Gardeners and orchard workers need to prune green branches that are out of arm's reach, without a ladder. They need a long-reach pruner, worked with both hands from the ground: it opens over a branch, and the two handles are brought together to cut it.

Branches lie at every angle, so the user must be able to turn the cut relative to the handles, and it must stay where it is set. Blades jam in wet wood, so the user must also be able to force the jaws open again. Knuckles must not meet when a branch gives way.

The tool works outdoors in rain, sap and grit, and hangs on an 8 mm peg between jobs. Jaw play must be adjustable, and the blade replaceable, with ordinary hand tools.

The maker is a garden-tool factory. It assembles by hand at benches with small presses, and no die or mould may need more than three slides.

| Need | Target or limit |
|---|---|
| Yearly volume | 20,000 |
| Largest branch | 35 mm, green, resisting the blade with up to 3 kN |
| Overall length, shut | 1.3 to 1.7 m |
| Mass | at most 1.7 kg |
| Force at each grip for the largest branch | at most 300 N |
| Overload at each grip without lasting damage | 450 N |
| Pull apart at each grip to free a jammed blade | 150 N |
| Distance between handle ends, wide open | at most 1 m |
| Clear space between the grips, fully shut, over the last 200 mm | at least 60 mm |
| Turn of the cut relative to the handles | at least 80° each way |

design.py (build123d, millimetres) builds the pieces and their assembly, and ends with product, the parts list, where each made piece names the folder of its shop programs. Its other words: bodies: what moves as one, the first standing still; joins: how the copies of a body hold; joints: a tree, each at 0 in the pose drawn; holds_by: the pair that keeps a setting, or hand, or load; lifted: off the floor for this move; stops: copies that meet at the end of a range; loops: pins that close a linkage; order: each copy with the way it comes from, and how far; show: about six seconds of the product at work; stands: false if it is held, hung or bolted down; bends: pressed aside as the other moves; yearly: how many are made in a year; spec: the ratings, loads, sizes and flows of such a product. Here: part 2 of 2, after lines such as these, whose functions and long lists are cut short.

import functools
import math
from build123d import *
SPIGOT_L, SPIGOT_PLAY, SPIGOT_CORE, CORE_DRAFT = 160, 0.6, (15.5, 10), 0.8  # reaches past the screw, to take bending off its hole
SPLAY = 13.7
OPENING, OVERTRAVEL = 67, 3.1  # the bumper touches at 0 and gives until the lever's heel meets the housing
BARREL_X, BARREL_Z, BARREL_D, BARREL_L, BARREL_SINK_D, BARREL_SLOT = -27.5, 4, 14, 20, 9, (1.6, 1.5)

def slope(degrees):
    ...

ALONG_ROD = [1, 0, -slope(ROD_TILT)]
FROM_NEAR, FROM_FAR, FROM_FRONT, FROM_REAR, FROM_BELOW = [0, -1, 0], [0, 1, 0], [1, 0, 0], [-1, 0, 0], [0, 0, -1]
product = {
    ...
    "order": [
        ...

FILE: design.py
        {"put": ["@drive"], "path": [[BARREL_D * v for v in ALONG_ROD], [720, 0, 0]]},  # screwed into the barrel pin, which shows under the arch at half stroke
        {"put": ["Spring washer-2"], "from": FROM_NEAR, "travel": 10},
        {"put": ["Screw-3"], "from": FROM_NEAR, "travel": 15},

        {"group": "head", "steps": [
            {"put": ["Hook-1"]},
            {"put": ["Blade-1"], "from": FROM_NEAR, "travel": 10},
            {"put": ["Centre bolt-1"], "from": FROM_NEAR, "travel": 30},
            {"put": ["Centre locknut-1"], "from": FROM_FAR, "travel": 15}]},
        {"put": ["@head"], "from": [0, 0, 1], "travel": 50},
        {"put": ["Head screw-1", "Head screw-2"], "from": FROM_NEAR, "travel": 35},
        {"put": ["Spring washer-3", "Spring washer-4"], "from": FROM_FAR, "travel": 15},
        {"put": ["Head locknut-1", "Head locknut-2"], "from": FROM_FAR, "travel": 15},
        {"put": ["Tail bolt-1"], "from": FROM_NEAR, "travel": 25},
        {"put": ["Tail washer-1"], "from": FROM_FAR, "travel": 12},
        {"put": ["Tail locknut-1"], "from": FROM_FAR, "travel": 12},
        {"put": ["Fixed handle-1"], "from": FROM_REAR, "travel": SPIGOT_L + 10},
        {"put": ["Spring washer-5"], "from": FROM_BELOW, "travel": 10},
        {"put": ["Screw-1"], "from": FROM_BELOW, "travel": 10},
        {"put": ["Cap-1"], "from": FROM_REAR, "travel": 35},
        {"put": ["Moving handle-1"], "from": [-1, 0, -slope(SPLAY)], "travel": SPIGOT_L + 10},
        {"put": ["Spring washer-6"], "from": [-slope(SPLAY), 0, 1], "travel": 10},
        {"put": ["Screw-2"], "from": [-slope(SPLAY), 0, 1], "travel": 10},
        {"put": ["Cap-2"], "from": [-1, 0, -slope(SPLAY)], "travel": 35},
    ],
    "show": [{"move": {"open": OPENING}, "seconds": 1.5}, {"move": {"open": 0}, "seconds": 1.2}, {"move": {"swivel": 60}, "seconds": 0.8},
             {"move": {"swivel": 0}, "seconds": 0.8}, {"move": {"open": 45}, "seconds": 1}, {"move": {"open": 0}, "seconds": 0.8}],
    "stands": False,
    "spec": {"size": [1500, None, None], "grams": 1700, "use": "outdoor",
             "work": [{"drive": "open", "by": "arm", "out": "blade", "travel": 57, "newtons": 150000}],
             "loads": [{"joint": "open", "newtons": 300}]},
}
